**Hand-over after the visit to a technical college**

The control lab teaches with a ball maze. An overhead camera watches the ball, a computer works out the route, and the maze tips to roll the ball along it. They want a desktop servo-driven Stewart platform to carry the maze, and will also teach six-axis motion with it. With their sister colleges that makes 10 a year. It is a low-priced teaching aid, so cost matters a lot.

**What it must do**
- Carry maze and ball, 0.5 kg together.
- Tilt at least 10° in any direction, reached from level in a quarter of a second.
- Separately, move 15 mm up and down and 30 mm sideways, and turn 15° each way.
- Stand loose on a desk without tipping itself over.
- Level and at rest, fit in 250 × 250 mm and 250 mm of height. Weigh under 1.5 kg without the maze.
- Survive a student's hand: 50 N downward on the moving plate, or on the spot for the student's board.
- Run for an hour at a time, indoors, up to 30 °C.
- Have an off switch at the edge that cuts all drives. A broken switch wire must do the same, and the computer link must stay alive.
- Let lab staff change a failed drive with hand tools.

**What it must fit**
- Their mazes: flat underneath, any outline, held by three pairs of M3 screws. The screws of a pair are 15 mm apart, on lines 59.5 mm from the centre, 120° apart.
- Their supplies: 6 V, 20 A, limiting at 25 A, with an XT30 plug.
- USB from the host computer.
- An Arduino Uno, which a student sets down on its own hole pattern without screws.

**Our side:** a small general workshop with metal cutting, sheet work, woodworking, laser cutting and several kinds of printing. Outside firms do moulding, casting, coating, circuit boards and catalogue parts.

## Design

## What the maze asks of six servos

With the upper joints about 105 mm from the centre, a 10° tilt moves a joint 105 × sin 10° = 18 mm up or down. That sets the stroke.

The maze is a light load. With about 0.2 kg of plate and rods, each leg carries 0.7 × 9.81 / 6 = 1.1 N. The hand is the heavy one: 50 N over one corner puts about 25 N on each of its two legs.

## From a turning shaft to a moving plate

| Choice | Taken | Alternative, and why it loses |
|---|---|---|
| Drive | Servo, crank and rod | Small geared screws run at some 10–30 mm/s; 18 mm in 0.25 s needs 72 mm/s |
| Crank direction | The two cranks of a side point at each other | Pointing apart from the same servo places, the lower balls alone span 265 mm; the limit is 250 |
| Crank radius | 30 mm: 30 × sin 45° = 21 mm | 25 mm gives 17.7 mm, short of 18 |
| Ball-to-ball length | 181 mm | At 120 mm, a 30 mm side shift alone swings the lower ball 39° of its 42°, which leaves little for mixed moves |
| Joints | High-angle rod ends, 42° each way | Plain bolt-through eyes tilt about 13°; the lower balls stand 14.6° off square at rest |

The servo shafts lie 49.1 mm above the desk. The upper balls stand √(181² − 77.6²) = 163.5 mm higher, which puts the plate's top at 222 mm.

At 11° of tilt, with the plate raised 3 mm, the cranks need about 42° of their 45°.

**Torque at each servo**

| Case | Needed | Available |
|---|---|---|
| Maze at rest | 1.1 N × 0.03 m ≈ 0.03 N m | 0.33 N m lasting |
| 50 N hand over a corner, with maze, plate level | about 0.8 N m | 1.0 N m stall |

A standard 55 g metal-geared servo covers both with the plate level. The hand's torque on a tilted or shifted plate must still be worked out. At 350°/s it turns 42° in 0.12 s.

## Holding a servo by one end

Each servo stands on its motor end, so that its shaft is high and the crank swings well clear of the desk. Only the lower ear then reaches anything to screw to.

At stall, with the crank level, its ball carries 33 N, 27 mm in front of the ear. With the rod's lean this bends the ear by about 1.2 N m. Across the 9.8 × 2.5 mm left beside its holes that is about 120 MPa, too much for a moulded ear.

A bent bracket that holds both ears would need no glue, but it has to pass the 20 mm case on both sides and reach the upper ear, where a printed foot is 9 mm high. I bond the case's end to such a foot with toughened epoxy instead; the base has room for the bracket, should the bond fail its test. The 17 × 23.5 mm bed is 0.2 mm deep, and its rim sets the glue's thickness. At stall the two bending moments give 33 × 40 / 1565 + 33 × 30 / 1132 = 1.7 MPa. The rod's lean brings the worst corner to about 2.4 MPa. With all cranks at the bottom of their travel, the rod's lever on the shaft shrinks to 13.2 mm and its force grows to 1000 / 13.2 = 76 N. The bond then sees about 3.6 MPa, which must be tested.

Two flanged brass bushes locate the ear while the epoxy cures. Servo and foot become one spare part.

## Joints that swing without touching

Each ball is one piece with its M3 stud and stands 9 mm off its seat, so that the rod end's shank clears crank and corner block. At stall at the bottom of travel, the 3 mm neck bends with 73 N × 6 mm / 2.65 mm³ ≈ 165 MPa.

The worst mix of all six cranks at their limits swings a lower ball an estimated 39°. The supplier must therefore confirm at least 40°.

The rods are 3 mm steel. They buckle at π² × 210,000 × 3.98 / 181² ≈ 250 N and see 76 N at stall with all cranks at the bottom; a mixed pose can load them more. The smallest lever over all poses, and with it the worst load on rods, necks and bond, must be worked out before release.

The crank's socket seats on the end of the servo's spline, because the shaft has no shoulder. Threaded holes at 10 and 20 mm allow shorter strokes.

## A plate that any maze can lie on

No screw head may stand above the top plate. Ultra-low heads, 0.8 mm high, lie in 1 mm counterbores. Countersunk heads would wedge the acrylic apart.

Treated as a hinged strip between two corners, 55 mm wide and 3 mm thick, the plate sees 50 × 143 / 4 / 82.5 = 22 MPa under the hand. It also sags about 8 mm. The brief wants it to survive this, so a plate that cracks in the test must be made thicker.

## A base that a hand can't tip

With the plate 30 mm off centre toward a corner, its rim reaches 130 mm out. Pads under the servo feet alone end 84 mm out. There 50 N tips with 50 × (130 − 84) = 2300 N mm, while a machine on such a small base and its maze, 1.5 kg together, hold at most 1.5 × 9.81 × 84 = 1240 N mm.

The base is therefore a 246 mm square with four more pads in its corners, 115 mm out to each side. The hand then tips with 50 × (130 − 115) = 750 N mm. Even without a maze, the machine holds 1.2 × 9.81 × 115 − 0.2 × 9.81 × 30 ≈ 1290 N mm. The six pads under the servo feet keep the sheet from sagging between its corners. Before release, a built one must stand 50 N anywhere on the shifted plate's rim.

## Electronics under the student's board

A printed tray in the middle of the base takes the Uno on three pegs. Slots under its header rows leave room for the pins.

The controller board hangs below the tray, with an Arduino Nano Every and the XT30 inlet facing the front. Six stalled servos draw 6 × 2 = 12 A, so the servo rail is to get a 12 A fuse. A short draws the supply's 25 A and opens it.

The rocker switch sits at the rear rim and is to work a transistor in the servo rail through two wires. Switching off, or a broken wire, will then cut the rail, and the logic stay powered. Fuse and transistor aren't in the model yet.

Each servo lead runs down the back of its servo to a keyed plug at the tray's side or rear. No lead crosses a moving joint.

## Materials and processes for ten a year

Nothing here repays a mould. In steel as thick, the base's 353 cm³ would weigh 2.8 kg.

| Piece | Material | Process | What it asks of the shape |
|---|---|---|---|
| Base plate, 6 mm | Acrylic | Laser cut, small holes drilled | Flat outline |
| Top plate, 3 mm | Acrylic | Laser cut, then counterbored | 2 mm left under the heads |
| Servo foot, tray | PLA | Filament printed, fitted holes drilled | Flat face on the bed |
| Corner block, switch holder | PLA | Filament printed | Layers along the load; panel on the bed |
| Crank | Aluminium 6061-T6 | Milled, undercut, broached, anodised | Runout groove for the broach |
| Rod | 42CrMo4 | Turned, threaded, zinc plated | Plain 3 mm bar |
| Ear bush | Brass C360 | Turned | One flange |
| Controller board | FR4 | Etched, soldered | T shape, to bring sockets out to the tray's sides |

Servos, rod ends, switch, connectors, inserts and pads are bought. Screws have nylon patches, as liquid thread lock would craze acrylic.

## Building it, and changing a servo

1. Bond the servos to their feet and screw these to the base from below.
2. Join board and tray, then fit them and the switch. Stick on the pads and push in the plugs.
3. Set each link to 181 mm, lock it, and screw it to its crank.
4. Drive the servos to mid-travel and push the cranks on level.
5. Screw the upper studs into the corner blocks, then lay on the plate.

To change a servo, pull its plug and undo the crank screw and three foot screws.

## Check against the brief

| Target | Verdict |
|---|---|
| 0.5 kg carried | Met: 0.03 of 0.33 N m at rest |
| 10° any way | Met: 11° |
| Full tilt in 0.25 s | 0.12 s at rated speed; to be tested loaded |
| ±15 mm lift, 30 mm sideways, ±15° turn | Met: cranks reach about 34°, 31° and 26° |
| Does not tip itself | To be tested. The controller must be programmed to ease sideways moves to 2 m/s², about 1.4 N; about 7.7 N starts to tip it with the plate 30 mm off centre |
| 250 × 250 × 250 mm | Met: 246 × 247 × 222 mm |
| Under 1.5 kg | Met: about 1.2 kg, estimated |
| 50 N hand | At the rim it tips with 750 N mm, and the base holds about 1290. To be tested: that on a built one, top plate, epoxy bond, the corner blocks' inserts, and the servos' torque with the plate tilted; the tray's rim sees up to about 31 MPa |
| One hour, 30 °C | To be tested: servo heat. PLA softens near 60 °C; if the feet come close, they need a more heat-proof plastic |
| Off switch, broken wire | Not met yet: the circuit is specified, but its diagram and the places of its transistors and fuses must be worked out, then tested; the model's board has none of them |
| Drive changed with hand tools | Met: four screws and a plug |
| Maze holes, XT30, USB | Met: 3.4 mm holes in pairs 15 mm apart, 59.5 mm out, every 120°; XT30 inlet and micro-USB socket at the front |
| Arduino Uno | Pegs fit its holes; to be tested, as the soldered legs of its USB and power sockets rest on the deck; if it rocks, the deck needs openings under them |
| Low price | Not costed yet, which must be done before release; special rod ends and broached cranks come first |

**Weak spots still open**
- The glued servo joint: if its test fails, the bent bracket must replace it.
- Rod ends ordered to size: no supplier has confirmed their tilt.
- No brakes, so the plate may sink when switched off. The college must be asked whether it may; if not, the cranks need brakes or balancing springs.

design.py (build123d, millimetres) builds the pieces and their assembly, and ends with product, the parts list, where each made piece names the folder of its shop programs. Part 1 of 2:

FILE: design.py
"""Servo Stewart platform of a maze solver: six servos, cranks and ball links tilt an acrylic plate."""

import math

from build123d import *


# Fasteners, all M3
M3, M3_PITCH = 3, 0.5
M3_CLOSE, M3_CLEAR = 3.2, 3.4
HEAD_D, HEAD_H, HEAD_RIM, HEAD_TOP, KEY_AF, KEY_DEPTH = 5.7, 1.65, 0.25, 2.6, 2, 1.1  # ISO 7380
SCREW_LENGTHS = {"Crank screw": 6, "Tray screw": 10, "Holder screw": 10, "Foot screw": 12, "Ear screw": 12}
LOW_HEAD_D, LOW_HEAD_H, BLOCK_SCREW_L = 6, 0.8, 12  # ultra-low head
RECESS_D, RECESS_DEPTH = 6.5, 1  # its counterbore; a countersunk head would wedge the acrylic apart
NUT_AF, NUT_H, THIN_NUT_H = 5.5, 2.4, 1.5  # ISO 4032, ISO 4035
NUT_SLOT_W, NUT_SLOT_H, NUT_SLOT_PAST = 5.8, 2.7, 3.3  # slot for an ISO 4032 nut, and its end beyond the screw's axis
NUT_WALL, NUT_HOLE_L = 5.5, 10  # wall in front of an ear's nut, and the depth of the screw's hole
LARGE_WASHER_D, LARGE_WASHER_T = 9, 0.8  # ISO 7093
INSERT_D, INSERT_L, SHORT_INSERT_L, LONG_INSERT_L, INSERT_ROOM = 4, 5, 4, 6, 1  # heat-set inserts, and the room below them
INSERT_HOLE_L = INSERT_L + INSERT_ROOM
TIP_CHAMFER = 0.3
LEAD_IN = 0.4
DRILL_POINT = 118

# Plates: the top is a circle with three flats, below which the servos line up; the base is a square
PLATE_R, FLAT_ANGLE, CENTRE_HOLE = 100, 80, 42
FLAT = PLATE_R * math.cos(math.radians(FLAT_ANGLE / 2))
FLAT_HALF = PLATE_R * math.sin(math.radians(FLAT_ANGLE / 2))
BASE_T, TOP_T = 6, 3
BASE_W, BASE_CORNER = 246, 8
SIDES = (0, 120, 240)
CORNERS = (60, 180, 300)
MAZE_HOLE_R, MAZE_HOLE_PITCH = 59.5, 15
PAD_D, PAD_FLOOR_D, PAD_H, PAD_ROUND = 12, 10.4, 3.5, 1.1
PAD_X, PAD_Y = 56, 70.2  # under each servo foot
CORNER_PAD = BASE_W / 2 - BASE_CORNER  # four more in the base's corners, so that a hand on the top plate's rim can't tip it
BASE_Z = PAD_H + BASE_T

# Standard servo, MG996R class, 40.7 x 20 x 42.9; heights count from the underside of its ears
SERVO_L, SERVO_W, SERVO_DOWN, SERVO_UP, SERVO_AXIS = 40.7, 20, 27.5, 9.2, 10.1
SERVO_EDGE, LID_CHAMFER = 0.7, 1.6
LID_H, COVER_DOWN, SEAM_W, SEAM_DEPTH = 4, 2, 0.3, 0.2  # the seams of bottom lid and gear cover
CASE_SCREW_IN, CASE_SCREW_WELL, CASE_SCREW_SUNK, CASE_HEAD_D, CASE_HEAD_H = 3.8, 3.6, 1.4, 3.2, 1.2  # the four screws in the lid
CROSS_L, CROSS_W, CROSS_DEPTH = 2, 0.5, 0.8
EARS_L, EARS_W, EAR_T, EAR_CORNER = 54.5, 18.6, 2.5, 1
EAR_PITCH_L, EAR_PITCH_W, EAR_HOLE, EAR_SLOT = 49.5, 10, 4.4, 2.6
RIB_W, RIB_H = 1.5, 2
COVER_H, COVER_L, COVER_W = 1.6, 23, 19
COLLAR_D, COLLAR_H = 13, 0.7
SHAFT_SUNK, SHAFT_PLAY, CRANK_GAP = 3, 0.1, 0.5  # the shaft is no thicker than its spline; the crank's boss stands clear of the collar
SPLINE_D, SPLINE_ROOT, SPLINE_TEETH, SPLINE_L, SPLINE_THREAD = 5.9, 5.3, 25, 3.3, 4.8  # 25T servo spline
GROMMET_W, GROMMET_T, GROMMET_H, LEAD_FROM_LID = 6, 3.4, 1, 4
COLLAR_Z = SERVO_UP + COVER_H + COLLAR_H
SPLINE_Z = COLLAR_Z + CRANK_GAP
SERVO_X = FLAT_HALF - SERVO_W / 2
EAR_Y = FLAT + 1
STALL_TORQUE, SERVO_SPEED, SWING = 1.0, 350, 45
PAYLOAD_KG = 0.5  # maze and ball
HAND_FORCE = 50

# Servo foot
FOOT_L, FOOT_H = 28, 9
LUG_D, LUG_X, LUG_Y, REAR_LUG_Y, LUG_BLEND = 8, 15, 14.5, 34, 1
FOOT_HOLES = [(-LUG_X, LUG_Y), (LUG_X, LUG_Y), (0, REAR_LUG_Y)]
BUSH_D, BUSH_L, BUSH_BORE, BUSH_FLANGE_D, BUSH_FLANGE_T, BUSH_CHAMFER = 4.26, 5, 3.1, 7, 0.6, 0.3  # hollow dowel through the ear
BUSH_HOLE, BUSH_HOLE_L = 4.3, 3  # its seat in the foot
BED_W, BED_L, BED_FRONT, BED_DEPTH = 17, 23.5, 1.5, 0.2  # epoxy bed that holds the whole end of the case down; its rim sets the bond line
EAR_SCREW_Z = FOOT_H - (EAR_PITCH_L - SERVO_L) / 2
AXIS_Z = BASE_Z + FOOT_H + SERVO_L - SERVO_AXIS

# Crank
CRANK_R, CRANK_HOLE_PITCH = 30, 10
HUB_D, TIP_D, BOSS_D, BOSS_H, ARM_T = 13.5, 8, 12, 2.5, 3.5
CRANK_H = BOSS_H + ARM_T
ARM_HOLES = [(x, 0) for x in range(CRANK_HOLE_PITCH, CRANK_R + 1, CRANK_HOLE_PITCH)]
SPLINE_PLAY, SOCKET_PILOT = 0.03, 5.4
SOCKET_RELIEF_D, SOCKET_RELIEF_W = 6.2, 0.6  # undercut at the socket's floor, in which the broach runs out

# Link: a rod between two high-angle M3 female rod ends, whose balls are one piece with their studs. They are ordered by these sizes: a plain bolt-through eye tilts too little.
LINK = 181
ROD_L, ROD_THREAD = 155, 11
EYE_D, EYE_W, RACE_W = 12, 4.5, 3.4  # both mouths flare at 45 degrees from the race
BALL_D, BALL_PLAY, BALL_KEY_DEPTH = 7.94, 0.06, 2.5
SHANK_D, SHANK_L, SHANK_THREAD, SHANK_BLEND, SHANK_ROOT_D = 5.6, 21, 10, 1, 3.4
SHANK_COLLAR_D, SHANK_COLLAR_L, SHANK_COLLAR_AF = 7.2, 3.5, 6.5
NECK_D, NECK_CONE, STUD_HEX_H, STUD_L = 3, 1, 2, 6  # the ball's stud
BALL_STAND = 9
# The sphere runs right down to the neck, so the whole race bears on it until the neck meets the eye, at this tilt to each side
BALL_SWING = math.floor(math.degrees(math.acos(RACE_W / (BALL_D + BALL_PLAY)) - math.asin(NECK_D / BALL_D)))

# Corner block
BLOCK_W, BLOCK_L, BLOCK_H, BLOCK_OUT = 30, 18, 12, 95.8
BLOCK_PITCH, BLOCK_SCREW_Y, BLOCK_NUT_DOWN, SEAT_DOWN = 15, 13, 6, 6

# Controller tray
TRAY_W, TRAY_L, TRAY_T, TRAY_ROOM = 72, 84, 2.4, 17.5
SLOT_REAR = 35.8
OUTER_SLOT_X, OUTER_SLOT_W, OUTER_SLOT_L = 31, 6.2, 47.3
INNER_SLOT_X, INNER_SLOT_W, LEFT_SLOT_L, RIGHT_SLOT_L = 24.5, 3.8, 44.8, 37.5
WINDOW_X, WINDOW_Y, WINDOW_W, WINDOW_L = 8.4, -12.7, 7.6, 6.4
PEGS = [(-24.1, -12), (24.1, -13.3), (-8.9, 38.8)]  # Arduino Uno hole pattern
PEG_D, PEG_L, PEG_PROUD, PEG_BOSS_D = 3, 8, 3, 6  # ISO 8741 grooved pin: its ridges bite into a hole of its own size
POST_D, FRONT_POST, REAR_POST = 7.6, (30, -18.5), (19.5, 38.2)
POSTS = [(s * x, y) for x, y in (FRONT_POST, REAR_POST) for s in (-1, 1)]
TRAY_RIB_H, LOW_RIB_H = 6, 3.4  # under the thin rims, and where a rib passes over a socket
RIM_X, WEB_X = OUTER_SLOT_X + OUTER_SLOT_W / 2, INNER_SLOT_X + INNER_SLOT_W / 2
WEB_W = OUTER_SLOT_X - OUTER_SLOT_W / 2 - WEB_X

# Controller board under the tray: a stem between the slots, and two wings that bring sockets out to the tray's sides
BOARD_W, BOARD_T, BOARD_FRONT, BOARD_REAR, WING_REAR, BOARD_CORNER = 47, 1.6, -33.5, 47, -3.5, 1
STANDOFF_AF, STANDOFF_H, STANDOFF_STUD, STANDOFF_THREAD, STUD_RELIEF = 5.5, 6, 6, 4.5, 0.75
PITCH, PIN, PIN_HOLE, PIN_TAIL = 2.54, 0.64, 1, 3
MODULE_X, MODULE_W, MODULE_L, MODULE_PINS, MODULE_ROWS = -7, 17.8, 43.2, 15, 6 * PITCH  # Arduino Nano Every, which has no upright header
USB_W, USB_L, USB_H, USB_OUT, USB_WALL, CHIP_W, CHIP_H = 7.5, 5.6, 2.6, 1.3, 0.3, 7, 1  # its micro-B socket and its processor
XH_PITCH, XH_ENDS, XH_H, XH_BACK, XH_MOUTH, XH_ARM_W, XH_HOLE = 2.5, 4.9, 6.1, 2.2, 9.2, 1.2, 0.95  # JST XH side-entry header
PLUG_ENDS, PLUG_T, PLUG_L, PLUG_IN, PLUG_FLANGE, PLUG_KEY, PLUG_PLAY = 3.2, 4.1, 7.8, 5, 0.8, 0.7, 0.2  # JST XHP plug
CONTACT_GRIP = 0.02
SIDE_HEADER_YS, REAR_HEADER_X = (-28, -9), 9.9
WIRE_D, WIRE_PITCH, WIRE_BEND = 1.2, 1.3, 4.5
INLET_X, INLET_Y, INLET_W, INLET_L, INLET_H, INLET_BACK = 10.5, -21.4, 10, 9, 5.2, 4.1  # XT30PW-M supply socket
INLET_WALL, INLET_DEPTH, INLET_KEY, INLET_PITCH, INLET_PIN, INLET_LEG, INLET_HOLE = 0.6, 6.5, 1.4, 5, 2, 1.6, 1.9
INLET_LUG_D, INLET_LUG_PITCH, INLET_LUG_Y = 2.4, 11, 10
MODULE_Y = BOARD_FRONT + MODULE_L / 2
BOARD_Z = BASE_Z + STANDOFF_H
BOARD_TOP = BOARD_Z + BOARD_T
POST_H = TRAY_ROOM - STANDOFF_H - BOARD_T

# Rocker switch 21 x 15 in a holder at the base's rear rim, outside the links
SWITCH_L, SWITCH_W, SWITCH_RIM, SWITCH_CORNER, SWITCH_DEPTH = 21, 15, 2, 1, 12.5
CUTOUT_L, CUTOUT_W, CUTOUT_PLAY = 19.2, 13, 0.2  # the switch's standard cut-out, and what a print adds to it
BARB, BARB_W, BARB_L = 0.65, 5.7, 6
ROCKER_R, ROCKER_W, ROCKER_TOP, ROCKER_DOWN, ROCKER_TILT, ROCKER_PLAY, PIVOT_D, PIVOT_L = 8.3, 11, 1.3, 2, 10, 0.1, 1.2, 12.1
TAB_XS, TAB_W, TAB_T, TAB_L = (0, 7), 4.8, 0.8, 7.5
HOLDER_Y, HOLDER_W, HOLDER_L, HOLDER_WALL, HOLDER_PITCH = 119, 25, 12, 2, 13
HOLDER_H = SHORT_INSERT_L + CUTOUT_W + CUTOUT_PLAY + HOLDER_WALL
SWITCH_UP = SHORT_INSERT_L + (CUTOUT_W + CUTOUT_PLAY) / 2
HOLDER_HOLES = [(s * HOLDER_PITCH / 2, HOLDER_Y - HOLDER_L / 2) for s in (-1, 1)]

# Legs 1 to 6, from the front right round the back: the side that each stands on, and its hand there
LEGS = [(0, 1), (120, -1), (120, 1), (240, -1), (240, 1), (0, -1)]
# Their headers, and the switch's: the middle of the pins, and the way that the mouth faces
SIDE_HEADER_X, REAR_HEADER_Y = TRAY_W / 2 - XH_MOUTH, BOARD_REAR - XH_MOUTH
HEADERS = [*[(SIDE_HEADER_X, y, 0) for y in SIDE_HEADER_YS], *[(s * REAR_HEADER_X, REAR_HEADER_Y, 90) for s in (1, -1)], *[(-SIDE_HEADER_X, y, 180) for y in reversed(SIDE_HEADER_YS)]]
SWITCH_HEADER = (0, REAR_HEADER_Y, 90)
UP = Vector(0, 0, 1)
LOW_BALL_Y = EAR_Y + SPLINE_Z + CRANK_H + BALL_STAND
HIGH_BALL_Y = BLOCK_OUT + BALL_STAND


def turned(angle, x, y, z=0):
    return Vector(x, y, z).rotate(Axis.Z, angle)


def low_ball(side, hand):
    return turned(side, hand * (SERVO_X - CRANK_R), -LOW_BALL_Y, AXIS_Z)


def high_ball_plan(side, hand):
    return turned(side + hand * CORNERS[0], -hand * BLOCK_PITCH / 2, -HIGH_BALL_Y)


LINK_SPREAD = (high_ball_plan(*LEGS[0]) + UP * AXIS_Z - low_ball(*LEGS[0])).length
HIGH_BALL_Z = AXIS_Z + math.sqrt(LINK**2 - LINK_SPREAD**2)
TOP_Z = HIGH_BALL_Z + SEAT_DOWN

LUG_HOLES = [tuple(turned(side, hand * SERVO_X + x, y - EAR_Y))[:2] for side, hand in LEGS for x, y in FOOT_HOLES]
BASE_HOLES = LUG_HOLES + POSTS + HOLDER_HOLES
PADS = [tuple(turned(side, hand * PAD_X, -PAD_Y))[:2] for side, hand in LEGS] + [(x, y) for x in (-CORNER_PAD, CORNER_PAD) for y in (-CORNER_PAD, CORNER_PAD)]
BLOCK_HOLES = [tuple(turned(corner, s * BLOCK_PITCH / 2, BLOCK_SCREW_Y - BLOCK_OUT))[:2] for corner in CORNERS for s in (-1, 1)]
MAZE_HOLES = [tuple(turned(side, s * MAZE_HOLE_PITCH / 2, -MAZE_HOLE_R))[:2] for side in SIDES for s in (-1, 1)]
ON_FLOOR = (Align.CENTER, Align.CENTER, Align.MIN)
HANGING = (Align.CENTER, Align.CENTER, Align.MAX)


def drill_tip(d):
    """Length of a twist drill's point."""
    return d / 2 / math.tan(math.radians(DRILL_POINT / 2))


def spline_points(play=0):
    """Tips and roots of the 25-tooth servo spline."""
    step = math.pi / SPLINE_TEETH
    radii = [(SPLINE_D + play) / 2, (SPLINE_ROOT + play) / 2] * SPLINE_TEETH
    return [(r * math.cos(k * step), r * math.sin(k * step)) for k, r in enumerate(radii)]


def plate_sketch(holes, hole_d):
    with BuildSketch() as plate:
        Circle(PLATE_R)
        with PolarLocations(FLAT, len(SIDES), start_angle=-90):
            Rectangle(PLATE_R, 2 * PLATE_R, align=(Align.MIN, Align.CENTER), mode=Mode.SUBTRACT)
        Circle(CENTRE_HOLE / 2, mode=Mode.SUBTRACT)
        with Locations(*holes):
            Circle(hole_d / 2, mode=Mode.SUBTRACT)
    return plate.sketch


def make_base_plate():
    with BuildPart() as base:
        with BuildSketch():
            RectangleRounded(BASE_W, BASE_W, BASE_CORNER)
            Circle(CENTRE_HOLE / 2, mode=Mode.SUBTRACT)
            with Locations(*BASE_HOLES):
                Circle(M3_CLEAR / 2, mode=Mode.SUBTRACT)
        extrude(amount=BASE_T)
    return base.part


def make_top_plate():
    with BuildPart() as top:
        extrude(plate_sketch(MAZE_HOLES, M3_CLEAR), amount=TOP_T)
        with Locations(*[(x, y, TOP_T) for x, y in BLOCK_HOLES]):  # the heads lie below the face, so that a maze lies flat
            CounterBoreHole(M3_CLEAR / 2, RECESS_D / 2, RECESS_DEPTH)
    return top.part


def make_servo_foot():
    """The servo's end is bonded to the top, and its lower ear is screwed to the face y = 0."""
    with BuildPart() as foot:
        with BuildSketch() as plan:
            Rectangle(SERVO_W, FOOT_L, align=(Align.CENTER, Align.MIN))
            with Locations((0, LUG_Y)):
                SlotCenterToCenter(2 * LUG_X, LUG_D)
            with Locations((0, FOOT_L)):
                SlotCenterToCenter(2 * (REAR_LUG_Y - FOOT_L), LUG_D, rotation=90)
            side_roots = [v for v in plan.vertices() if math.isclose(abs(v.X), SERVO_W / 2) and 0 < v.Y < FOOT_L - LUG_BLEND]
            rear_roots = [v for v in plan.vertices() if math.isclose(v.Y, FOOT_L) and abs(v.X) < LUG_D]
            fillet(side_roots + rear_roots, LUG_BLEND)
        extrude(amount=FOOT_H)
        with Locations(*FOOT_HOLES):
            Cylinder(M3_CLOSE / 2, FOOT_H, align=ON_FLOOR, mode=Mode.SUBTRACT)
            Cylinder(INSERT_D / 2, INSERT_HOLE_L, align=ON_FLOOR, mode=Mode.SUBTRACT)
            Cone(INSERT_D / 2 + LEAD_IN, INSERT_D / 2, LEAD_IN, align=ON_FLOOR, mode=Mode.SUBTRACT)
        with Locations(Plane.XZ), Locations((0, EAR_SCREW_Z)), GridLocations(EAR_PITCH_W, 0, 2, 1):  # ear screws, and the seats of their bushes
            Cylinder(M3_CLEAR / 2, NUT_HOLE_L, align=HANGING, mode=Mode.SUBTRACT)
            Cylinder(BUSH_HOLE / 2, BUSH_HOLE_L, align=HANGING, mode=Mode.SUBTRACT)
            with Locations((0, 0, -BUSH_HOLE_L)):
                Cone(0, BUSH_HOLE / 2, drill_tip(BUSH_HOLE), align=HANGING, mode=Mode.SUBTRACT)
        with BuildSketch():  # nut slots that the base closes
            with Locations((0, NUT_WALL + NUT_SLOT_H / 2)), GridLocations(EAR_PITCH_W, 0, 2, 1):
                Rectangle(NUT_SLOT_W, NUT_SLOT_H)
        extrude(amount=EAR_SCREW_Z + NUT_SLOT_PAST, mode=Mode.SUBTRACT)
        with BuildSketch(Plane.XY.offset(FOOT_H)):  # epoxy bed
            with Locations((0, BED_FRONT + BED_L / 2)):
                RectangleRounded(BED_W, BED_L, LUG_BLEND)
        extrude(amount=-BED_DEPTH, mode=Mode.SUBTRACT)
    return foot.part


def make_ear_bush():
    """The flange lies on the ear at z = 0; the shank passes through the ear into the foot."""
    with BuildPart() as bush:
        Cylinder(BUSH_D / 2, BUSH_L, align=HANGING)
        chamfer(bush.edges().group_by(Axis.Z)[0], BUSH_CHAMFER)
        Cylinder(BUSH_FLANGE_D / 2, BUSH_FLANGE_T, align=ON_FLOOR)
        Hole(BUSH_BORE / 2)
    return bush.part


def make_servo_case():
    """The output turns about z; the motor end lies at -x."""
    middle = SERVO_AXIS - SERVO_L / 2
    with BuildPart() as case:
        with BuildSketch(Plane.XY.offset(-SERVO_DOWN)):
            with Locations((middle, 0)):
                Rectangle(SERVO_L, SERVO_W)
        extrude(amount=SERVO_DOWN + SERVO_UP)
        chamfer(case.edges().group_by(Axis.Z)[0], LID_CHAMFER, SERVO_EDGE * 2)
        with BuildSketch(Plane.XY.offset(-SERVO_DOWN)) as section:
            with Locations((middle, 0)):
                Rectangle(SERVO_L, SERVO_W)
            chamfer(section.vertices(), SERVO_EDGE)
        extrude(amount=SERVO_DOWN + SERVO_UP, mode=Mode.INTERSECT)
        with BuildSketch(Plane.XY.offset(LID_H - SERVO_DOWN), Plane.XY.offset(-COVER_DOWN)):  # seams of bottom lid, middle and gear cover
            with Locations((middle, 0)):
                Rectangle(SERVO_L, SERVO_W)
                RectangleRounded(SERVO_L - 2 * SEAM_DEPTH, SERVO_W - 2 * SEAM_DEPTH, 2 * SERVO_EDGE, mode=Mode.SUBTRACT)
        extrude(amount=SEAM_W / 2, both=True, mode=Mode.SUBTRACT)
        with Locations((middle, 0, CASE_SCREW_SUNK - SERVO_DOWN)), GridLocations(SERVO_L - 2 * CASE_SCREW_IN, SERVO_W - 2 * CASE_SCREW_IN, 2, 2):  # sunk cross-head screws
            Cylinder(CASE_SCREW_WELL / 2, CASE_SCREW_SUNK, align=HANGING, mode=Mode.SUBTRACT)
            Cylinder(CASE_HEAD_D / 2, CASE_HEAD_H, align=HANGING)
            with Locations((0, 0, -CASE_HEAD_H)):
                Box(CROSS_L, CROSS_W, CROSS_DEPTH, align=ON_FLOOR, mode=Mode.SUBTRACT)
                Box(CROSS_W, CROSS_L, CROSS_DEPTH, align=ON_FLOOR, mode=Mode.SUBTRACT)
        with BuildSketch():  # ears with slotted holes
            with Locations((middle, 0)):
                RectangleRounded(EARS_L, EARS_W, EAR_CORNER)
                with GridLocations(EAR_PITCH_L, EAR_PITCH_W, 2, 2):
                    Circle(EAR_HOLE / 2, mode=Mode.SUBTRACT)
                with GridLocations(EARS_L, EAR_PITCH_W, 2, 2):
                    Rectangle(EARS_L - EAR_PITCH_L, EAR_SLOT, mode=Mode.SUBTRACT)
        extrude(amount=EAR_T)
        with BuildSketch(Plane.XZ):  # a rib on each ear
            Polygon((middle - EARS_L / 2, EAR_T), (middle + EARS_L / 2, EAR_T), (middle + SERVO_L / 2, EAR_T + RIB_H), (middle - SERVO_L / 2, EAR_T + RIB_H), align=None)
        extrude(amount=RIB_W / 2, both=True)
        with BuildSketch(Plane.XY.offset(SERVO_UP)):  # raised cover over the gears
            Circle(COVER_W / 2)
            Rectangle(COVER_L, COVER_W, align=(Align.MAX, Align.CENTER))
        extrude(amount=COVER_H)
        with Locations((0, 0, COLLAR_Z)):
            Cylinder(COLLAR_D / 2, COLLAR_H, align=HANGING)
            Cylinder((SPLINE_D + SHAFT_PLAY) / 2, SHAFT_SUNK, align=HANGING, mode=Mode.SUBTRACT)
        with BuildSketch(Plane.YZ.offset(SERVO_AXIS)):  # grommet of the lead
            with Locations((0, LEAD_FROM_LID - SERVO_DOWN)):
                RectangleRounded(GROMMET_W, GROMMET_T, GROMMET_H)
        extrude(amount=GROMMET_H)
    return case.part


def make_servo_output():
    with BuildPart() as output:
        with BuildSketch(Plane.XY.offset(COLLAR_Z - SHAFT_SUNK)):
            Circle(SPLINE_D / 2)
        extrude(amount=CRANK_GAP + SHAFT_SUNK)
        with BuildSketch(Plane.XY.offset(SPLINE_Z)):
            Polygon(*spline_points(), align=None)
        extrude(amount=SPLINE_L)
        with Locations((0, 0, SPLINE_Z + SPLINE_L)):
            Cylinder(M3 / 2, SPLINE_THREAD, align=HANGING, mode=Mode.SUBTRACT)
    return output.part


def make_crank():
    """The boss faces the servo at z = 0, and the socket's floor seats on the end of the spline; the arm points along x."""
    taper = math.asin((HUB_D - TIP_D) / 2 / CRANK_R)
    hub = (HUB_D / 2 * math.sin(taper), HUB_D / 2 * math.cos(taper))
    tip = (CRANK_R + TIP_D / 2 * math.sin(taper), TIP_D / 2 * math.cos(taper))
    with BuildPart() as crank:
        with BuildSketch(Plane.XY.offset(BOSS_H)):
            with BuildLine():
                ThreePointArc(hub, (-HUB_D / 2, 0), (hub[0], -hub[1]))
                Line((hub[0], -hub[1]), (tip[0], -tip[1]))
                ThreePointArc((tip[0], -tip[1]), (CRANK_R + TIP_D / 2, 0), tip)
                Line(tip, hub)
            make_face()
        extrude(amount=ARM_T)
        Cylinder(BOSS_D / 2, BOSS_H, align=ON_FLOOR)
        with BuildSketch():  # socket for the 25T servo spline
            Polygon(*spline_points(SPLINE_PLAY), align=None)
        extrude(amount=SPLINE_L, mode=Mode.SUBTRACT)
        Cylinder(SOCKET_PILOT / 2, SPLINE_L, align=ON_FLOOR, mode=Mode.SUBTRACT)
        with Locations((0, 0, SPLINE_L)):
            Cylinder(SOCKET_RELIEF_D / 2, SOCKET_RELIEF_W, align=HANGING, mode=Mode.SUBTRACT)
        Cone(SOCKET_PILOT / 2 + LEAD_IN, SOCKET_PILOT / 2 - LEAD_IN, 2 * LEAD_IN, align=ON_FLOOR, mode=Mode.SUBTRACT)
        Cylinder(M3_CLOSE / 2, CRANK_H, align=ON_FLOOR, mode=Mode.SUBTRACT)
        with Locations(*ARM_HOLES):
            Hole(M3 / 2)
    return crank.part


def make_rod():
    with BuildPart() as rod:
        Cylinder(M3 / 2, ROD_L, align=ON_FLOOR)
        chamfer(rod.edges().filter_by(GeomType.CIRCLE), LEAD_IN)
    return rod.part


def make_rod_end_eye():
    """The ball's centre is the origin, the eye's axis is y, and the shank points along z."""
    with BuildPart() as eye:
        with BuildSketch(Plane.XZ):
            Circle(EYE_D / 2)
        extrude(amount=EYE_W / 2, both=True)
        neck = EYE_D / 2 - SHANK_BLEND
        with BuildSketch(Plane.XZ):
            Polygon((0, neck), (SHANK_ROOT_D / 2, neck), (SHANK_D / 2, EYE_D / 2 + SHANK_BLEND), (SHANK_D / 2, SHANK_L), (0, SHANK_L), align=None)
        revolve(axis=Axis.Z)
        with BuildSketch(Plane.XY.offset(SHANK_L)):  # collar with spanner flats
            Circle(SHANK_COLLAR_D / 2)
            Rectangle(SHANK_COLLAR_D, SHANK_COLLAR_AF, mode=Mode.INTERSECT)
        extrude(amount=-SHANK_COLLAR_L)
        with Locations((0, 0, SHANK_L)):
            Cylinder(M3 / 2, SHANK_THREAD, align=HANGING, mode=Mode.SUBTRACT)
        Sphere((BALL_D + BALL_PLAY) / 2, rotation=(90, 0, 0), mode=Mode.SUBTRACT)
        mouth, flare = math.sqrt((BALL_D + BALL_PLAY) ** 2 - RACE_W**2) / 2, (EYE_W - RACE_W) / 2
        with BuildSketch():  # flared mouths, which let the neck swing
            Polygon((0, RACE_W / 2), (mouth, RACE_W / 2), (mouth + flare, EYE_W / 2), (0, EYE_W / 2), align=None)
            mirror(about=Plane.XZ)
        revolve(axis=Axis.Y, mode=Mode.SUBTRACT)
    return eye.part


def make_rod_end_ball():
    """The ball's centre is the origin; its stud points along -z, and is driven by a key in the ball's crown."""
    hexagon = STUD_HEX_H - BALL_STAND
    with BuildPart() as ball:
        Sphere(BALL_D / 2)
        Cylinder(NECK_D / 2, BALL_STAND, align=HANGING)
        with Locations((0, 0, hexagon)):
            Cone(NUT_AF / 2 - TIP_CHAMFER, NECK_D / 2, NECK_CONE, align=ON_FLOOR)
        with BuildSketch(Plane.XY.offset(hexagon)):
            RegularPolygon(NUT_AF / 2, 6, major_radius=False)
        extrude(amount=-STUD_HEX_H)
        with Locations((0, 0, -BALL_STAND)):
            Cylinder(M3 / 2 - TIP_CHAMFER, STUD_RELIEF, align=HANGING)
        with Locations((0, 0, -BALL_STAND - STUD_RELIEF)):
            Cylinder(M3 / 2, STUD_L - STUD_RELIEF, align=HANGING)
        chamfer(ball.edges().group_by(Axis.Z)[0], TIP_CHAMFER)
        with BuildSketch(Plane.XY.offset(BALL_D / 2)):
            RegularPolygon(KEY_AF / 2, 6, major_radius=False)
        extrude(amount=-BALL_KEY_DEPTH, mode=Mode.SUBTRACT)
    return ball.part


def make_corner_block():
    """The top lies under the plate at z = 0, and the outer face at y = 0."""
    with BuildPart() as block:
        Box(BLOCK_W, BLOCK_L, BLOCK_H, align=(Align.CENTER, Align.MIN, Align.MAX))
        with Locations((0, BLOCK_SCREW_Y)), GridLocations(BLOCK_PITCH, 0, 2, 1):
            Hole(M3_CLEAR / 2)
        with BuildSketch(Plane.XY.offset(-BLOCK_NUT_DOWN)):  # slots for the plate's nuts, open to the inside
            with Locations((0, BLOCK_SCREW_Y - NUT_SLOT_PAST)), GridLocations(BLOCK_PITCH, 0, 2, 1):
                Rectangle(NUT_SLOT_W, BLOCK_L, align=(Align.CENTER, Align.MIN))
        extrude(amount=-NUT_SLOT_H, mode=Mode.SUBTRACT)
        with Locations(Plane.XZ), Locations((0, -SEAT_DOWN)), GridLocations(BLOCK_PITCH, 0, 2, 1):  # inserts for the ball studs
            Cylinder(INSERT_D / 2, LONG_INSERT_L + INSERT_ROOM, align=HANGING, mode=Mode.SUBTRACT)
            Cone(INSERT_D / 2, INSERT_D / 2 + LEAD_IN, LEAD_IN, align=HANGING, mode=Mode.SUBTRACT)
    return block.part


def make_tray():
    """The deck's underside is z = 0; its posts stand on the board."""
    slots = [(-OUTER_SLOT_X, OUTER_SLOT_W, OUTER_SLOT_L), (-INNER_SLOT_X, INNER_SLOT_W, LEFT_SLOT_L), (INNER_SLOT_X, INNER_SLOT_W, RIGHT_SLOT_L), (OUTER_SLOT_X, OUTER_SLOT_W, OUTER_SLOT_L)]
    with BuildPart() as tray:
        with BuildSketch():
            Rectangle(TRAY_W, TRAY_L)
            for x, width, length in slots:
                with Locations((x, SLOT_REAR)):
                    Rectangle(width, length, align=(Align.CENTER, Align.MAX), mode=Mode.SUBTRACT)
            with Locations((0, WINDOW_Y)), GridLocations(2 * WINDOW_X, 0, 2, 1):
                Rectangle(WINDOW_W, WINDOW_L, mode=Mode.SUBTRACT)
        extrude(amount=TRAY_T)
        rear, rise = TRAY_L / 2, TRAY_RIB_H - LOW_RIB_H
        for hand in (-1, 1):
            # Ribs carry the thin rim and the web between the slots, and rise over the side sockets
            for x, width in ((RIM_X, TRAY_W / 2 - RIM_X), (WEB_X, WEB_W)):
                with BuildSketch(Plane.YZ.offset(hand * x)):
                    Polygon((-rear, 0), (FRONT_POST[1], -LOW_RIB_H), (WING_REAR, -LOW_RIB_H), (WING_REAR + rise, -TRAY_RIB_H), (SLOT_REAR, -TRAY_RIB_H), (rear, -TRAY_RIB_H), (rear, 0), align=None)
                extrude(amount=hand * width)
            with BuildSketch(Plane.YZ.offset(hand * REAR_POST[0])):  # a bar ties them to the rear post
                with Locations((SLOT_REAR, 0)):
                    Rectangle(rear - SLOT_REAR, TRAY_RIB_H, align=(Align.MIN, Align.MAX))
            extrude(amount=hand * (RIM_X - REAR_POST[0]))
        with Locations((0, FRONT_POST[1])):  # and another to the front posts
            Box(2 * RIM_X, TRAY_T, LOW_RIB_H, align=HANGING)
        with Locations(*POSTS):
            Cylinder(POST_D / 2, POST_H, align=HANGING)
            with Locations((0, 0, -POST_H)):
                Cylinder(INSERT_D / 2, INSERT_HOLE_L, align=ON_FLOOR, mode=Mode.SUBTRACT)
                Cone(INSERT_D / 2 + LEAD_IN, INSERT_D / 2, LEAD_IN, align=ON_FLOOR, mode=Mode.SUBTRACT)
        with Locations(*PEGS):
            Cylinder(PEG_BOSS_D / 2, PEG_L - PEG_PROUD - TRAY_T, align=HANGING)
            Hole(PEG_D / 2)
    return tray.part


def header_place(x, y, facing):
    return Pos(x, y) * Rot(0, 0, facing)


def make_controller_board():
    half = [(TRAY_W / 2, BOARD_FRONT), (TRAY_W / 2, WING_REAR), (BOARD_W / 2, WING_REAR), (BOARD_W / 2, BOARD_REAR)]
    with BuildPart() as board:
        with BuildSketch() as plan:
            Polygon(*half, *[(-x, y) for x, y in reversed(half)], align=None)
            fillet(plan.vertices(), BOARD_CORNER)
            with Locations(*POSTS):
                Circle(M3_CLOSE / 2, mode=Mode.SUBTRACT)
            with Locations(*[header_place(*header) for header in HEADERS]), GridLocations(0, XH_PITCH, 1, 3):
                Circle(XH_HOLE / 2, mode=Mode.SUBTRACT)
            with Locations(header_place(*SWITCH_HEADER)), GridLocations(0, XH_PITCH, 1, 2):
                Circle(PIN_HOLE / 2, mode=Mode.SUBTRACT)
            with Locations((MODULE_X, MODULE_Y)), GridLocations(MODULE_ROWS, PITCH, 2, MODULE_PINS):
                Circle(PIN_HOLE / 2, mode=Mode.SUBTRACT)
            with Locations((INLET_X, INLET_Y)), GridLocations(INLET_PITCH, 0, 2, 1):
                Circle(INLET_HOLE / 2, mode=Mode.SUBTRACT)
            with Locations((INLET_X, INLET_Y - INLET_LUG_Y)), GridLocations(INLET_LUG_PITCH, 0, 2, 1):
                Circle(PIN_HOLE / 2, mode=Mode.SUBTRACT)
        extrude(amount=BOARD_T)
    return board.part


def make_controller_module():
    """It stands on its two pin strips on the board's top, USB socket toward -y; the pins are cropped after soldering."""
    top = PITCH + BOARD_T
    with BuildPart() as module:
        with GridLocations(MODULE_ROWS, 0, 2, 1):
            Box(PITCH, MODULE_PINS * PITCH, PITCH, align=ON_FLOOR)
        with Locations((0, 0, PITCH)):
            Box(MODULE_W, MODULE_L, BOARD_T, align=ON_FLOOR)
        with Locations((0, 0, top + CHIP_H)):
            Box(CHIP_W, CHIP_W, CHIP_H, align=HANGING)
            with GridLocations(MODULE_ROWS, PITCH, 2, MODULE_PINS):
                Box(PIN, PIN, top + CHIP_H + PIN_TAIL, align=HANGING)
        with Locations((0, -MODULE_L / 2 - USB_OUT, top + USB_H / 2)):
            Box(USB_W, USB_L, USB_H, align=(Align.CENTER, Align.MIN, Align.CENTER))
            Box(USB_W - 2 * USB_WALL, USB_L - USB_OUT, USB_H - 2 * USB_WALL, align=(Align.CENTER, Align.MIN, Align.CENTER), mode=Mode.SUBTRACT)
    return module.part


def plug_section(poles, play=0):
    """An XH plug's body with its two key ribs on top."""
    span = (poles - 1) * XH_PITCH
    with BuildSketch() as section:
        Rectangle(span + PLUG_ENDS + play, PLUG_T + play)
        with Locations((0, (XH_H + play) / 2)), GridLocations(span + PLUG_KEY, 0, 2, 1):
            Rectangle(PLUG_KEY + play, XH_H / 2, align=(Align.CENTER, Align.MAX))
    return section.sketch


def xh_header(poles):
    """It stands on the board's top with its legs on x = 0; its keyed mouth faces +x."""
    width = (poles - 1) * XH_PITCH + XH_ENDS
    from_back = (Align.MIN, Align.CENTER, Align.CENTER)
    with BuildPart() as header:
        with Locations((XH_BACK, 0, XH_H / 2)):
            Box(XH_MOUTH - XH_BACK, width, XH_H, align=from_back)
        with GridLocations(0, width - XH_ARM_W, 1, 2):
            Box(2 * XH_BACK, XH_ARM_W, XH_H, align=ON_FLOOR)
        extrude(Plane.YZ.offset(XH_MOUTH) * Pos(0, XH_H / 2) * plug_section(poles, PLUG_PLAY), amount=-PLUG_IN, mode=Mode.SUBTRACT)
        with Locations((0, 0, XH_H / 2)), GridLocations(0, XH_PITCH, 1, poles):
            Box(XH_MOUTH - PLUG_FLANGE, PIN, PIN, align=from_back)
            with Locations((0, 0, PIN / 2)):
                Box(PIN, PIN, PIN_TAIL + (XH_H + PIN) / 2, align=HANGING)
    return header.part


def xh_plug(poles):
    """Its nose is at x = 0, and the lead leaves along x."""
    with BuildPart() as plug:
        extrude(Plane.YZ * plug_section(poles), amount=PLUG_L)
        with BuildSketch(Plane.YZ.offset(PLUG_L)):  # flange for the fingers
            Rectangle((poles - 1) * XH_PITCH + PLUG_ENDS + 2 * PLUG_FLANGE, PLUG_T + 2 * PLUG_FLANGE)
        extrude(amount=-PLUG_FLANGE)
        with BuildSketch(Plane.YZ):
            with GridLocations(XH_PITCH, 0, poles, 1):
                Rectangle(PIN - CONTACT_GRIP, PIN - CONTACT_GRIP)
        extrude(amount=PLUG_IN, mode=Mode.SUBTRACT)
    return plug.part


def make_servo_header():
    return xh_header(3)


def make_servo_plug():
    return xh_plug(3)


def make_switch_header():
    return xh_header(2)


def make_switch_plug():
    return xh_plug(2)


def make_supply_socket():
    """XT30PW-M on the board's top; its legs stand on y = 0 and its keyed mouth faces +y."""
    mouth = Plane.XZ.offset(-INLET_BACK - INLET_L)
    with BuildPart() as socket:
        with BuildSketch():
            with Locations((0, INLET_BACK + INLET_L / 2)):
                Rectangle(INLET_W, INLET_L)
            with Locations((0, INLET_LUG_Y)):
                SlotCenterToCenter(INLET_LUG_PITCH, INLET_LUG_D)
        extrude(amount=INLET_H)
        with BuildSketch(mouth) as room:
            with Locations((0, INLET_H / 2)):
                Rectangle(INLET_W - 2 * INLET_WALL, INLET_H - 2 * INLET_WALL)
            chamfer(room.vertices().group_by(Axis.X)[-1], INLET_KEY)
        extrude(amount=INLET_DEPTH, mode=Mode.SUBTRACT)
        with BuildSketch(Plane.XZ.offset(INLET_PIN / 2)):
            with Locations((0, INLET_H / 2)), GridLocations(INLET_PITCH, 0, 2, 1):
                Rectangle(INLET_PIN, INLET_PIN)
        extrude(amount=-INLET_PIN / 2 - INLET_BACK)
        with BuildSketch(mouth.offset(INLET_WALL)):
            with Locations((0, INLET_H / 2)), GridLocations(INLET_PITCH, 0, 2, 1):
                Circle(INLET_PIN / 2)
        extrude(amount=INLET_DEPTH)
        with Locations((0, 0, INLET_H / 2)), GridLocations(INLET_PITCH, 0, 2, 1):
            Cylinder(INLET_LEG / 2, INLET_H / 2 + PIN_TAIL, align=HANGING)
        with Locations((0, INLET_LUG_Y)), GridLocations(INLET_LUG_PITCH, 0, 2, 1):
            Box(PIN, PIN, PIN_TAIL, align=HANGING)
    return socket.part


def make_switch_holder():
    """It stands on the base, open toward the board; the outside of its panel is y = 0."""
    behind = (Align.CENTER, Align.MAX, Align.MIN)
    with BuildPart() as holder:
        Box(HOLDER_W, HOLDER_L, HOLDER_H, align=behind)
        fillet(holder.edges().filter_by(Axis.Y).group_by(Axis.Z)[-1], HOLDER_WALL)
        with Locations((0, 0, SHORT_INSERT_L)):
            Box(CUTOUT_L + CUTOUT_PLAY, HOLDER_WALL, CUTOUT_W + CUTOUT_PLAY, align=behind, mode=Mode.SUBTRACT)
            with Locations((0, -HOLDER_WALL)):
                Box(HOLDER_W - 2 * HOLDER_WALL, HOLDER_L, CUTOUT_W + CUTOUT_PLAY, align=behind, mode=Mode.SUBTRACT)
        with Locations(*[(x, y - HOLDER_Y) for x, y in HOLDER_HOLES]):
            Cylinder(INSERT_D / 2, SHORT_INSERT_L, align=ON_FLOOR, mode=Mode.SUBTRACT)
            Cone(INSERT_D / 2 + LEAD_IN, INSERT_D / 2, LEAD_IN, align=ON_FLOOR, mode=Mode.SUBTRACT)
    return holder.part


def make_power_switch_body():
    """Its rim lies on the panel at z = 0, and its barbs snap behind it."""
    end = (CUTOUT_L - CUTOUT_PLAY) / 2
    with BuildPart() as body:
        with BuildSketch():
            RectangleRounded(SWITCH_L, SWITCH_W, SWITCH_CORNER)
        extrude(amount=SWITCH_RIM)
        chamfer(body.edges().group_by(Axis.Z)[-1], LEAD_IN)
        Box(2 * end, CUTOUT_W - CUTOUT_PLAY, SWITCH_DEPTH, align=HANGING)
        with BuildSketch(Plane.XZ):
            Polygon((end, -HOLDER_WALL), (end, -HOLDER_WALL - BARB_L), (end + BARB, -HOLDER_WALL), align=None)
            mirror(about=Plane.YZ)
        extrude(amount=BARB_W / 2, both=True)
        with Locations((0, 0, SWITCH_RIM / 2)):  # well for the rocker, and the seats of its pivots
            Box(2 * (ROCKER_R + ROCKER_PLAY), ROCKER_W + 2 * ROCKER_PLAY, ROCKER_W, mode=Mode.SUBTRACT)
            Cylinder((PIVOT_D + ROCKER_PLAY) / 2, PIVOT_L + ROCKER_PLAY, rotation=(90, 0, 0), mode=Mode.SUBTRACT)
        with Locations(*[(x, 0, -SWITCH_DEPTH) for x in TAB_XS]):
            Box(TAB_T, TAB_W, TAB_L, align=HANGING)
    return body.part


def make_power_switch_rocker():
    """It lies in the body as when off, and tips about y."""
    ends = ROCKER_TOP + ROCKER_R * math.tan(math.radians(ROCKER_TILT))
    off = Pos(0, 0, SWITCH_RIM / 2) * Rot(0, -ROCKER_TILT, 0)
    with BuildPart() as rocker:
        with BuildSketch(Plane(off * Rot(90, 0, 0))):
            Circle(ROCKER_R)
            Polygon((0, ROCKER_TOP), (-ROCKER_R, ends), (-ROCKER_R, -ROCKER_DOWN), (ROCKER_R, -ROCKER_DOWN), (ROCKER_R, ends), align=None, mode=Mode.INTERSECT)
        extrude(amount=ROCKER_W / 2, both=True)
        with Locations(off):
            Cylinder(PIVOT_D / 2, PIVOT_L, rotation=(90, 0, 0))
    return rocker.part


def make_button_screw(length):
    with BuildPart() as screw:
        with BuildSketch(Plane.XZ):
            with BuildLine():
                Polyline((HEAD_TOP / 2, HEAD_H), (0, HEAD_H), (0, -length), (M3 / 2 - TIP_CHAMFER, -length), (M3 / 2, TIP_CHAMFER - length), (M3 / 2, 0), (HEAD_D / 2, 0), (HEAD_D / 2, HEAD_RIM))
                RadiusArc((HEAD_D / 2, HEAD_RIM), (HEAD_TOP / 2, HEAD_H), -M3)
            make_face()
        revolve(axis=Axis.Z)
        with BuildSketch(Plane.XY.offset(HEAD_H)):
            RegularPolygon(KEY_AF / 2, 6, major_radius=False)
        extrude(amount=-KEY_DEPTH, mode=Mode.SUBTRACT)
    return screw.part


def make_block_screw():
    with BuildPart() as screw:
        Cylinder(M3 / 2, BLOCK_SCREW_L, align=HANGING)
        chamfer(screw.edges().group_by(Axis.Z)[0], TIP_CHAMFER)
        Cylinder(LOW_HEAD_D / 2, LOW_HEAD_H, align=ON_FLOOR)
        with BuildSketch(Plane.XY.offset(LOW_HEAD_H)):
            RegularPolygon(KEY_AF / 2, 6, major_radius=False)
        extrude(amount=-KEY_DEPTH, mode=Mode.SUBTRACT)
    return screw.part


def make_hex_nut(height):
    with BuildPart() as nut:
        with BuildSketch():
            RegularPolygon(NUT_AF / 2, 6, major_radius=False)
            Circle(M3 / 2, mode=Mode.SUBTRACT)
        extrude(amount=height)
    return nut.part


def ring(outside, bore, height, align=ON_FLOOR):
    with BuildPart() as part:
        Cylinder(outside / 2, height, align=align)
        Hole(bore / 2)
    return part.part


def make_base_washer():
    return ring(LARGE_WASHER_D, M3_CLOSE, LARGE_WASHER_T)


def make_insert(length):
    return ring(INSERT_D, M3, length, HANGING)


def make_board_standoff():
    """Its shoulder is z = 0, and the stud points down."""
    with BuildPart() as standoff:
        with BuildSketch():
            RegularPolygon(STANDOFF_AF / 2, 6, major_radius=False, rotation=30)
        extrude(amount=STANDOFF_H)
        Cylinder(M3 / 2 - TIP_CHAMFER, STUD_RELIEF, align=HANGING)
        with Locations((0, 0, -STUD_RELIEF)):
            Cylinder(M3 / 2, STANDOFF_STUD - STUD_RELIEF, align=HANGING)
        chamfer(standoff.edges().group_by(Axis.Z)[0], TIP_CHAMFER)
        with Locations((0, 0, STANDOFF_H)):
            Cylinder(M3 / 2, STANDOFF_THREAD, align=HANGING, mode=Mode.SUBTRACT)
    return standoff.part


def make_tray_peg():
    with BuildPart() as peg:
        Cylinder(PEG_D / 2, PEG_L, align=ON_FLOOR)
        chamfer(peg.edges().filter_by(GeomType.CIRCLE), TIP_CHAMFER)
    return peg.part


def make_pad():
    with BuildPart() as pad:
        Cone(PAD_FLOOR_D / 2, PAD_D / 2, PAD_H, align=HANGING)
        fillet(pad.edges().group_by(Axis.Z)[0], PAD_ROUND)
    return pad.part


def frame(origin, z, x=UP):
    """A place with its z axis along z, and its x axis as near to x as it can be."""
    z = Vector(z).normalized()
    return Location(Plane(origin, x_dir=x - z * x.dot(z), z_dir=z))


class Leg:
    """Where the pieces of one leg lie with its crank level."""

    def __init__(self, side, hand):
        self.side, self.hand = side, hand
        self.out = turned(side, 0, -1)
        self.arm = turned(side, -hand, 0)
        self.corner_out = turned(side + hand * CORNERS[0], 0, -1)
        self.shaft = turned(side, hand * SERVO_X, -EAR_Y, AXIS_Z)
        self.low = low_ball(side, hand)
        self.high = high_ball_plan(side, hand) + UP * HIGH_BALL_Z
        self.along = (self.high - self.low).normalized()
        self.foot = Rot(0, 0, side) * Pos(hand * SERVO_X, -EAR_Y, BASE_Z)
        self.ears = [frame(turned(side, hand * SERVO_X + s * EAR_PITCH_W / 2, -EAR_Y, BASE_Z + EAR_SCREW_Z), self.out) for s in (-1, 1)]
        self.servo = frame(self.shaft, self.out)
        self.output = frame(self.shaft, self.out, self.arm)
        self.studs = [frame(self.low, self.out), frame(self.high, self.corner_out)]
        self.eyes = [frame(self.low, self.along, self.out.cross(self.along)), frame(self.high, -self.along, self.corner_out.cross(self.along))]

    def ball_range(self, stud):
        """What is left of a ball's swing on its tighter side."""
        left = BALL_SWING - math.ceil(abs(90 - stud.get_angle(self.along)))
        return {"tilt": [-left, left], "lean": [-left, left], "turn": [-90, 90]}

    def crank_angle(self, ball):
        """The servo angle that brings this leg's upper ball to a point."""
        reach = ball - (self.low - self.arm * CRANK_R)
        e, f = 2 * CRANK_R * reach.Z, 2 * CRANK_R * reach.dot(self.arm)
        g = reach.length**2 + CRANK_R**2 - LINK**2
        return math.degrees(math.asin(g / math.hypot(e, f)) - math.atan2(f, e))


legs = [Leg(*leg) for leg in LEGS]


def pose(seconds, roll=0, pitch=0, yaw=0, lift=0):
    centre = UP * HIGH_BALL_Z
    balls = [(leg.high - centre).rotate(Axis.X, roll).rotate(Axis.Y, pitch).rotate(Axis.Z, yaw) + centre + UP * lift for leg in legs]
    return {"move": {f"servo {n}": round(leg.crank_angle(ball), 1) for n, (leg, ball) in enumerate(zip(legs, balls), 1)}, "seconds": seconds}


# A point on the way of the front, side and rear lead over the right half of the base, as (x, y, height over the base) and heading
LEAD_WAYS = [((53, -36, 15), (-0.4, 0.75, -0.5)), ((58, -19, 14), (-0.75, 0.55, -0.35)), ((9, 63, 16), (0, -0.8, -0.6))]
LEAD_DROP, LEAD_SLACK = 26, 4
PLUG_BACK = XH_MOUTH - PLUG_IN + PLUG_L


def plug_back(header):
    """Where the wires leave a header's plug, and the way that they point."""
    x, y, facing = header
    out = turned(facing, 1, 0)
    return Vector(x, y, BOARD_TOP + XH_H / 2) + out * PLUG_BACK, out


def wire(way):
    return {"d": WIRE_D, "finish": "black plastic", "through": [["base", point, heading] for point, heading in way]}


def lead_wires(leg, header, waypoint):
    """The three wires of a servo's flat lead, cut to length: over its upper end, down its back and across the base to the plug."""
    hand = math.copysign(1, header[0])
    across = turned(leg.side, 1, 0)
    grommet = leg.shaft + leg.out * (LEAD_FROM_LID - SERVO_DOWN) + UP * (SERVO_AXIS + GROMMET_H)
    back = grommet - leg.out * 2 * WIRE_BEND
    way = [(grommet, UP), (grommet + (UP - leg.out) * WIRE_BEND, -leg.out), (back, -UP), (Vector(back.X, back.Y, BASE_Z + LEAD_DROP), -UP)]
    way = [(point, heading, across * WIRE_PITCH) for point, heading in way]
    (x, y, z), (dx, dy, dz) = waypoint
    plug, out = plug_back(header)
    run = [(Vector(hand * x, y, BASE_Z + z), Vector(hand * dx, dy, dz), WIRE_PITCH), (plug, -out, XH_PITCH)]
    way += [(point, heading, heading.cross(UP).normalized() * pitch) for point, heading, pitch in run]
    return [wire([(point + side * k, heading) for point, heading, side in way]) for k in (-1, 0, 1)]


def switch_wires():
    """From the switch's tabs, where they are soldered and sleeved, between the rear feet to its plug."""
    plug, out = plug_back(SWITCH_HEADER)
    tabs = [Vector(-x, HOLDER_Y - SWITCH_DEPTH - TAB_L, BASE_Z + SWITCH_UP) for x in TAB_XS]
    ends = [plug + Vector(s * XH_PITCH / 2, 0, 0) for s in (1, -1)]
    return [wire([(tab, -out), ((tab + end) / 2 + UP * LEAD_SLACK, end - tab), (end, -out)]) for tab, end in zip(tabs, ends)]

if __name__ == "__main__":
    foot, bush, case, output = make_servo_foot(), make_ear_bush(), make_servo_case(), make_servo_output()
    crank, rod, eye, ball, block = make_crank(), make_rod(), make_rod_end_eye(), make_rod_end_ball(), make_corner_block()
    screws = {name: make_button_screw(length) for name, length in SCREW_LENGTHS.items()}
    block_screw, nut, thin_nut = make_block_screw(), make_hex_nut(NUT_H), make_hex_nut(THIN_NUT_H)
    insert, short_insert, long_insert = make_insert(INSERT_L), make_insert(SHORT_INSERT_L), make_insert(LONG_INSERT_L)
    large_washer, standoff = make_base_washer(), make_board_standoff()
    pad, peg, header, plug = make_pad(), make_tray_peg(), make_servo_header(), make_servo_plug()

    flip = Rot(180, 0, 0)
    under_feet, under_posts, under_holder = ([Pos(x, y, PAD_H) * flip for x, y in holes] for holes in (LUG_HOLES, POSTS, HOLDER_HOLES))
    ears = [place for leg in legs for place in leg.ears]
    eyes = [place for leg in legs for place in leg.eyes]
    studs = [place for leg in legs for place in leg.studs]
    low_seats, high_seats = ([place * Pos(0, 0, -BALL_STAND) for place in studs[k::2]] for k in (0, 1))
    *sockets, switch_socket = [Pos(0, 0, BOARD_TOP) * header_place(*place) for place in [*HEADERS, SWITCH_HEADER]]
    plugged = Pos(XH_MOUTH - PLUG_IN, 0, XH_H / 2)
    switch = frame((0, HOLDER_Y, BASE_Z + SWITCH_UP), (0, 1, 0), Vector(-1, 0, 0))
    pivot = switch * Pos(0, 0, SWITCH_RIM / 2)
    blocks = [Rot(0, 0, corner) * Pos(0, -BLOCK_OUT, TOP_Z) for corner in CORNERS]
    block_screws = [place * Pos(s * BLOCK_PITCH / 2, BLOCK_SCREW_Y, 0) for place in blocks for s in (-1, 1)]

    assembly = Compound(children=[
        Pos(0, 0, PAD_H) * make_base_plate(),  # Base plate-1
        *[Pos(x, y, PAD_H) * pad for x, y in PADS],  # Pad
        *[leg.foot * foot for leg in legs],  # Servo foot
        *[place * Pos(0, 0, -BASE_T) * insert for place in under_feet],  # Foot insert
        *[place * large_washer for place in under_feet + under_posts + under_holder],  # Base washer
        *[place * Pos(0, 0, LARGE_WASHER_T) * screws["Foot screw"] for place in under_feet],  # Foot screw
        *[leg.servo * case for leg in legs],  # Servo case
        *[place * Pos(0, 0, -NUT_WALL - NUT_H) * nut for place in ears],  # Ear nut
        *[place * Pos(0, 0, EAR_T) * bush for place in ears],  # Ear bush
        *[place * Pos(0, 0, EAR_T + BUSH_FLANGE_T) * screws["Ear screw"] for place in ears],  # Ear screw
        *[Pos(x, y, BOARD_Z) * flip * standoff for x, y in POSTS],  # Board standoff
        Pos(0, 0, BOARD_Z) * make_controller_board(),  # Controller board-1
        Pos(MODULE_X, MODULE_Y, BOARD_TOP) * make_controller_module(),  # Controller module-1
        *[place * header for place in sockets],  # Servo header
        *[place * plugged * plug for place in sockets],  # Servo plug
        switch_socket * make_switch_header(),  # Switch header-1
        switch_socket * plugged * make_switch_plug(),  # Switch plug-1
        Pos(INLET_X, INLET_Y, BOARD_TOP) * Rot(0, 0, 180) * make_supply_socket(),  # Supply socket-1
        Pos(0, HOLDER_Y, BASE_Z) * make_switch_holder(),  # Switch holder-1
        *[place * Pos(0, 0, -BASE_T) * short_insert for place in under_holder],  # Holder insert
        *[place * Pos(0, 0, LARGE_WASHER_T) * screws["Holder screw"] for place in under_holder],  # Holder screw
        switch * make_power_switch_body(),  # Power switch body-1
        pivot * Rot(0, 2 * ROCKER_TILT, 0) * Pos(0, 0, -SWITCH_RIM / 2) * make_power_switch_rocker(),  # Power switch rocker-1
        Pos(0, 0, BASE_Z + TRAY_ROOM) * make_tray(),  # Tray-1
        *[Pos(x, y, BASE_Z + TRAY_ROOM + TRAY_T + PEG_PROUD - PEG_L) * peg for x, y in PEGS],  # Tray peg
        *[Pos(x, y, BOARD_TOP) * flip * insert for x, y in POSTS],  # Tray insert
        *[place * Pos(0, 0, LARGE_WASHER_T) * screws["Tray screw"] for place in under_posts],  # Tray screw
        *[leg.output * output for leg in legs],  # Servo output
        *[leg.output * Pos(0, 0, SPLINE_Z) * crank for leg in legs],  # Crank
        *[leg.output * Pos(0, 0, SPLINE_Z + CRANK_H) * screws["Crank screw"] for leg in legs],  # Crank screw
        *[frame(leg.low + leg.along * (LINK - ROD_L) / 2, leg.along) * rod for leg in legs],  # Rod
        *[place * eye for place in eyes],  # Rod end eye
        *[place * Pos(0, 0, SHANK_L) * thin_nut for place in eyes],  # Rod lock nut
        *[place * ball for place in studs],  # Rod end ball
        *[place * Pos(0, 0, -ARM_T - THIN_NUT_H) * thin_nut for place in low_seats],  # Stud lock nut
        *[place * long_insert for place in high_seats],  # Block insert
        *[place * block for place in blocks],  # Corner block
        *[place * Pos(0, 0, -BLOCK_NUT_DOWN - NUT_H) * Rot(0, 0, 90) * nut for place in block_screws],  # Block nut
        *[place * Pos(0, 0, TOP_T - RECESS_DEPTH) * block_screw for place in block_screws],  # Block screw
        Pos(0, 0, TOP_Z) * make_top_plate(),  # Top plate-1
    ])

    def copies(name, *numbers):
        return [f"{name}-{n}" for n in numbers]

    def first(name, count):
        return copies(name, *range(1, count + 1))

    def share(name, n, each):
        """The copies that belong to leg or block n."""
        return copies(name, *range(each * (n - 1) + 1, each * n + 1))

    def put(names, way, travel):
        return {"put": names, "from": way, "travel": travel}

    def foot_group(n, leg):
        return {"group": f"servo unit {n}", "steps": [
            {"put": [f"Servo foot-{n}"]},
            put(share("Foot insert", n, 3), -UP, 10),
            put(share("Ear nut", n, 2), -UP, 12),
            put([f"Servo case-{n}", f"Servo output-{n}"], UP, 20),
            put(share("Ear bush", n, 2), leg.out, 15),
            put(share("Ear screw", n, 2), leg.out, 25),
        ]}

    def link_group(n, leg):
        return {"group": f"link {n}", "steps": [
            {"put": [f"Rod-{n}"]},
            put([f"Rod lock nut-{2 * n - 1}"], -leg.along, 15),
            put([f"Rod lock nut-{2 * n}"], leg.along, 15),
            put([f"Rod end eye-{2 * n - 1}", f"Rod end ball-{2 * n - 1}"], -leg.along, 15),
            put([f"Rod end eye-{2 * n}", f"Rod end ball-{2 * n}"], leg.along, 15),
        ]}

    def leg_group(n, leg):
        """The lower stud is screwed into the crank, and locked from behind, before the crank goes on its servo."""
        return {"group": f"leg {n}", "steps": [
            {"put": [f"Crank-{n}"]},
            link_group(n, leg),
            put([f"@link {n}"], leg.out, 15),
            put([f"Stud lock nut-{n}"], -leg.out, 10),
        ]}

    def block_group(n, corner):
        return {"group": f"block {n}", "steps": [
            {"put": [f"Corner block-{n}"]},
            put(share("Block insert", n, 2), turned(corner, 0, -1), 10),
            put(share("Block nut", n, 2), turned(corner, 0, 1), 12),
        ]}

    numbered = list(enumerate(legs, 1))
    servo = "hobby servo standard 55 g, metal gears, potentiometer, 6 V, 1 N m"
    rod_end = f"high-angle female rod end M3 with ball stud, right-hand, tilts {BALL_SWING} deg each way, lined, nylon locking patch on the stud"
    rocker_switch = "rectangular rocker switch 21 x 15, cut-out 19.2 x 13, 1-pole, 10 A"

    product = {
        "name": "Servo Stewart platform robot for a maze solver",
        "yearly": 10,
        "pieces": {
            "Base plate": {"folder": "base_plate", "material": "acrylic", "finish": "#707070 clear"},
            "Top plate": {"folder": "top_plate", "material": "acrylic", "finish": "#707070 clear"},
            "Servo foot": {"folder": "servo_foot", "material": "PLA", "finish": "#2f86c8 plastic"},
            "Corner block": {"folder": "corner_block", "material": "PLA", "finish": "#1d4a80 plastic"},
            "Tray": {"folder": "tray", "material": "PLA", "finish": "white plastic"},
            "Switch holder": {"folder": "switch_holder", "material": "PLA", "finish": "black plastic"},
            "Crank": {"folder": "crank", "material": "aluminium 6061-T6", "finish": "#1c559c anodised aluminium",
                      "threads": [{"male": False, "d": M3, "pitch": M3_PITCH, "from": [x, y, BOSS_H], "to": [x, y, CRANK_H]} for x, y in ARM_HOLES]},
            "Rod": {"folder": "rod", "material": "alloy steel 42CrMo4", "finish": "zinc steel",
                    "threads": [{"male": True, "d": M3, "pitch": M3_PITCH, "from": [0, 0, z], "to": [0, 0, z + ROD_THREAD]} for z in (0, ROD_L - ROD_THREAD)]},
            "Ear bush": {"folder": "ear_bush", "material": "brass C360", "finish": "brass"},
            "Controller board": {"folder": "controller_board", "material": "FR4", "finish": "green"},
            "Servo case": {"bought": servo, "material": "pa6, glass-filled", "finish": "black plastic", "grams": 53.8},
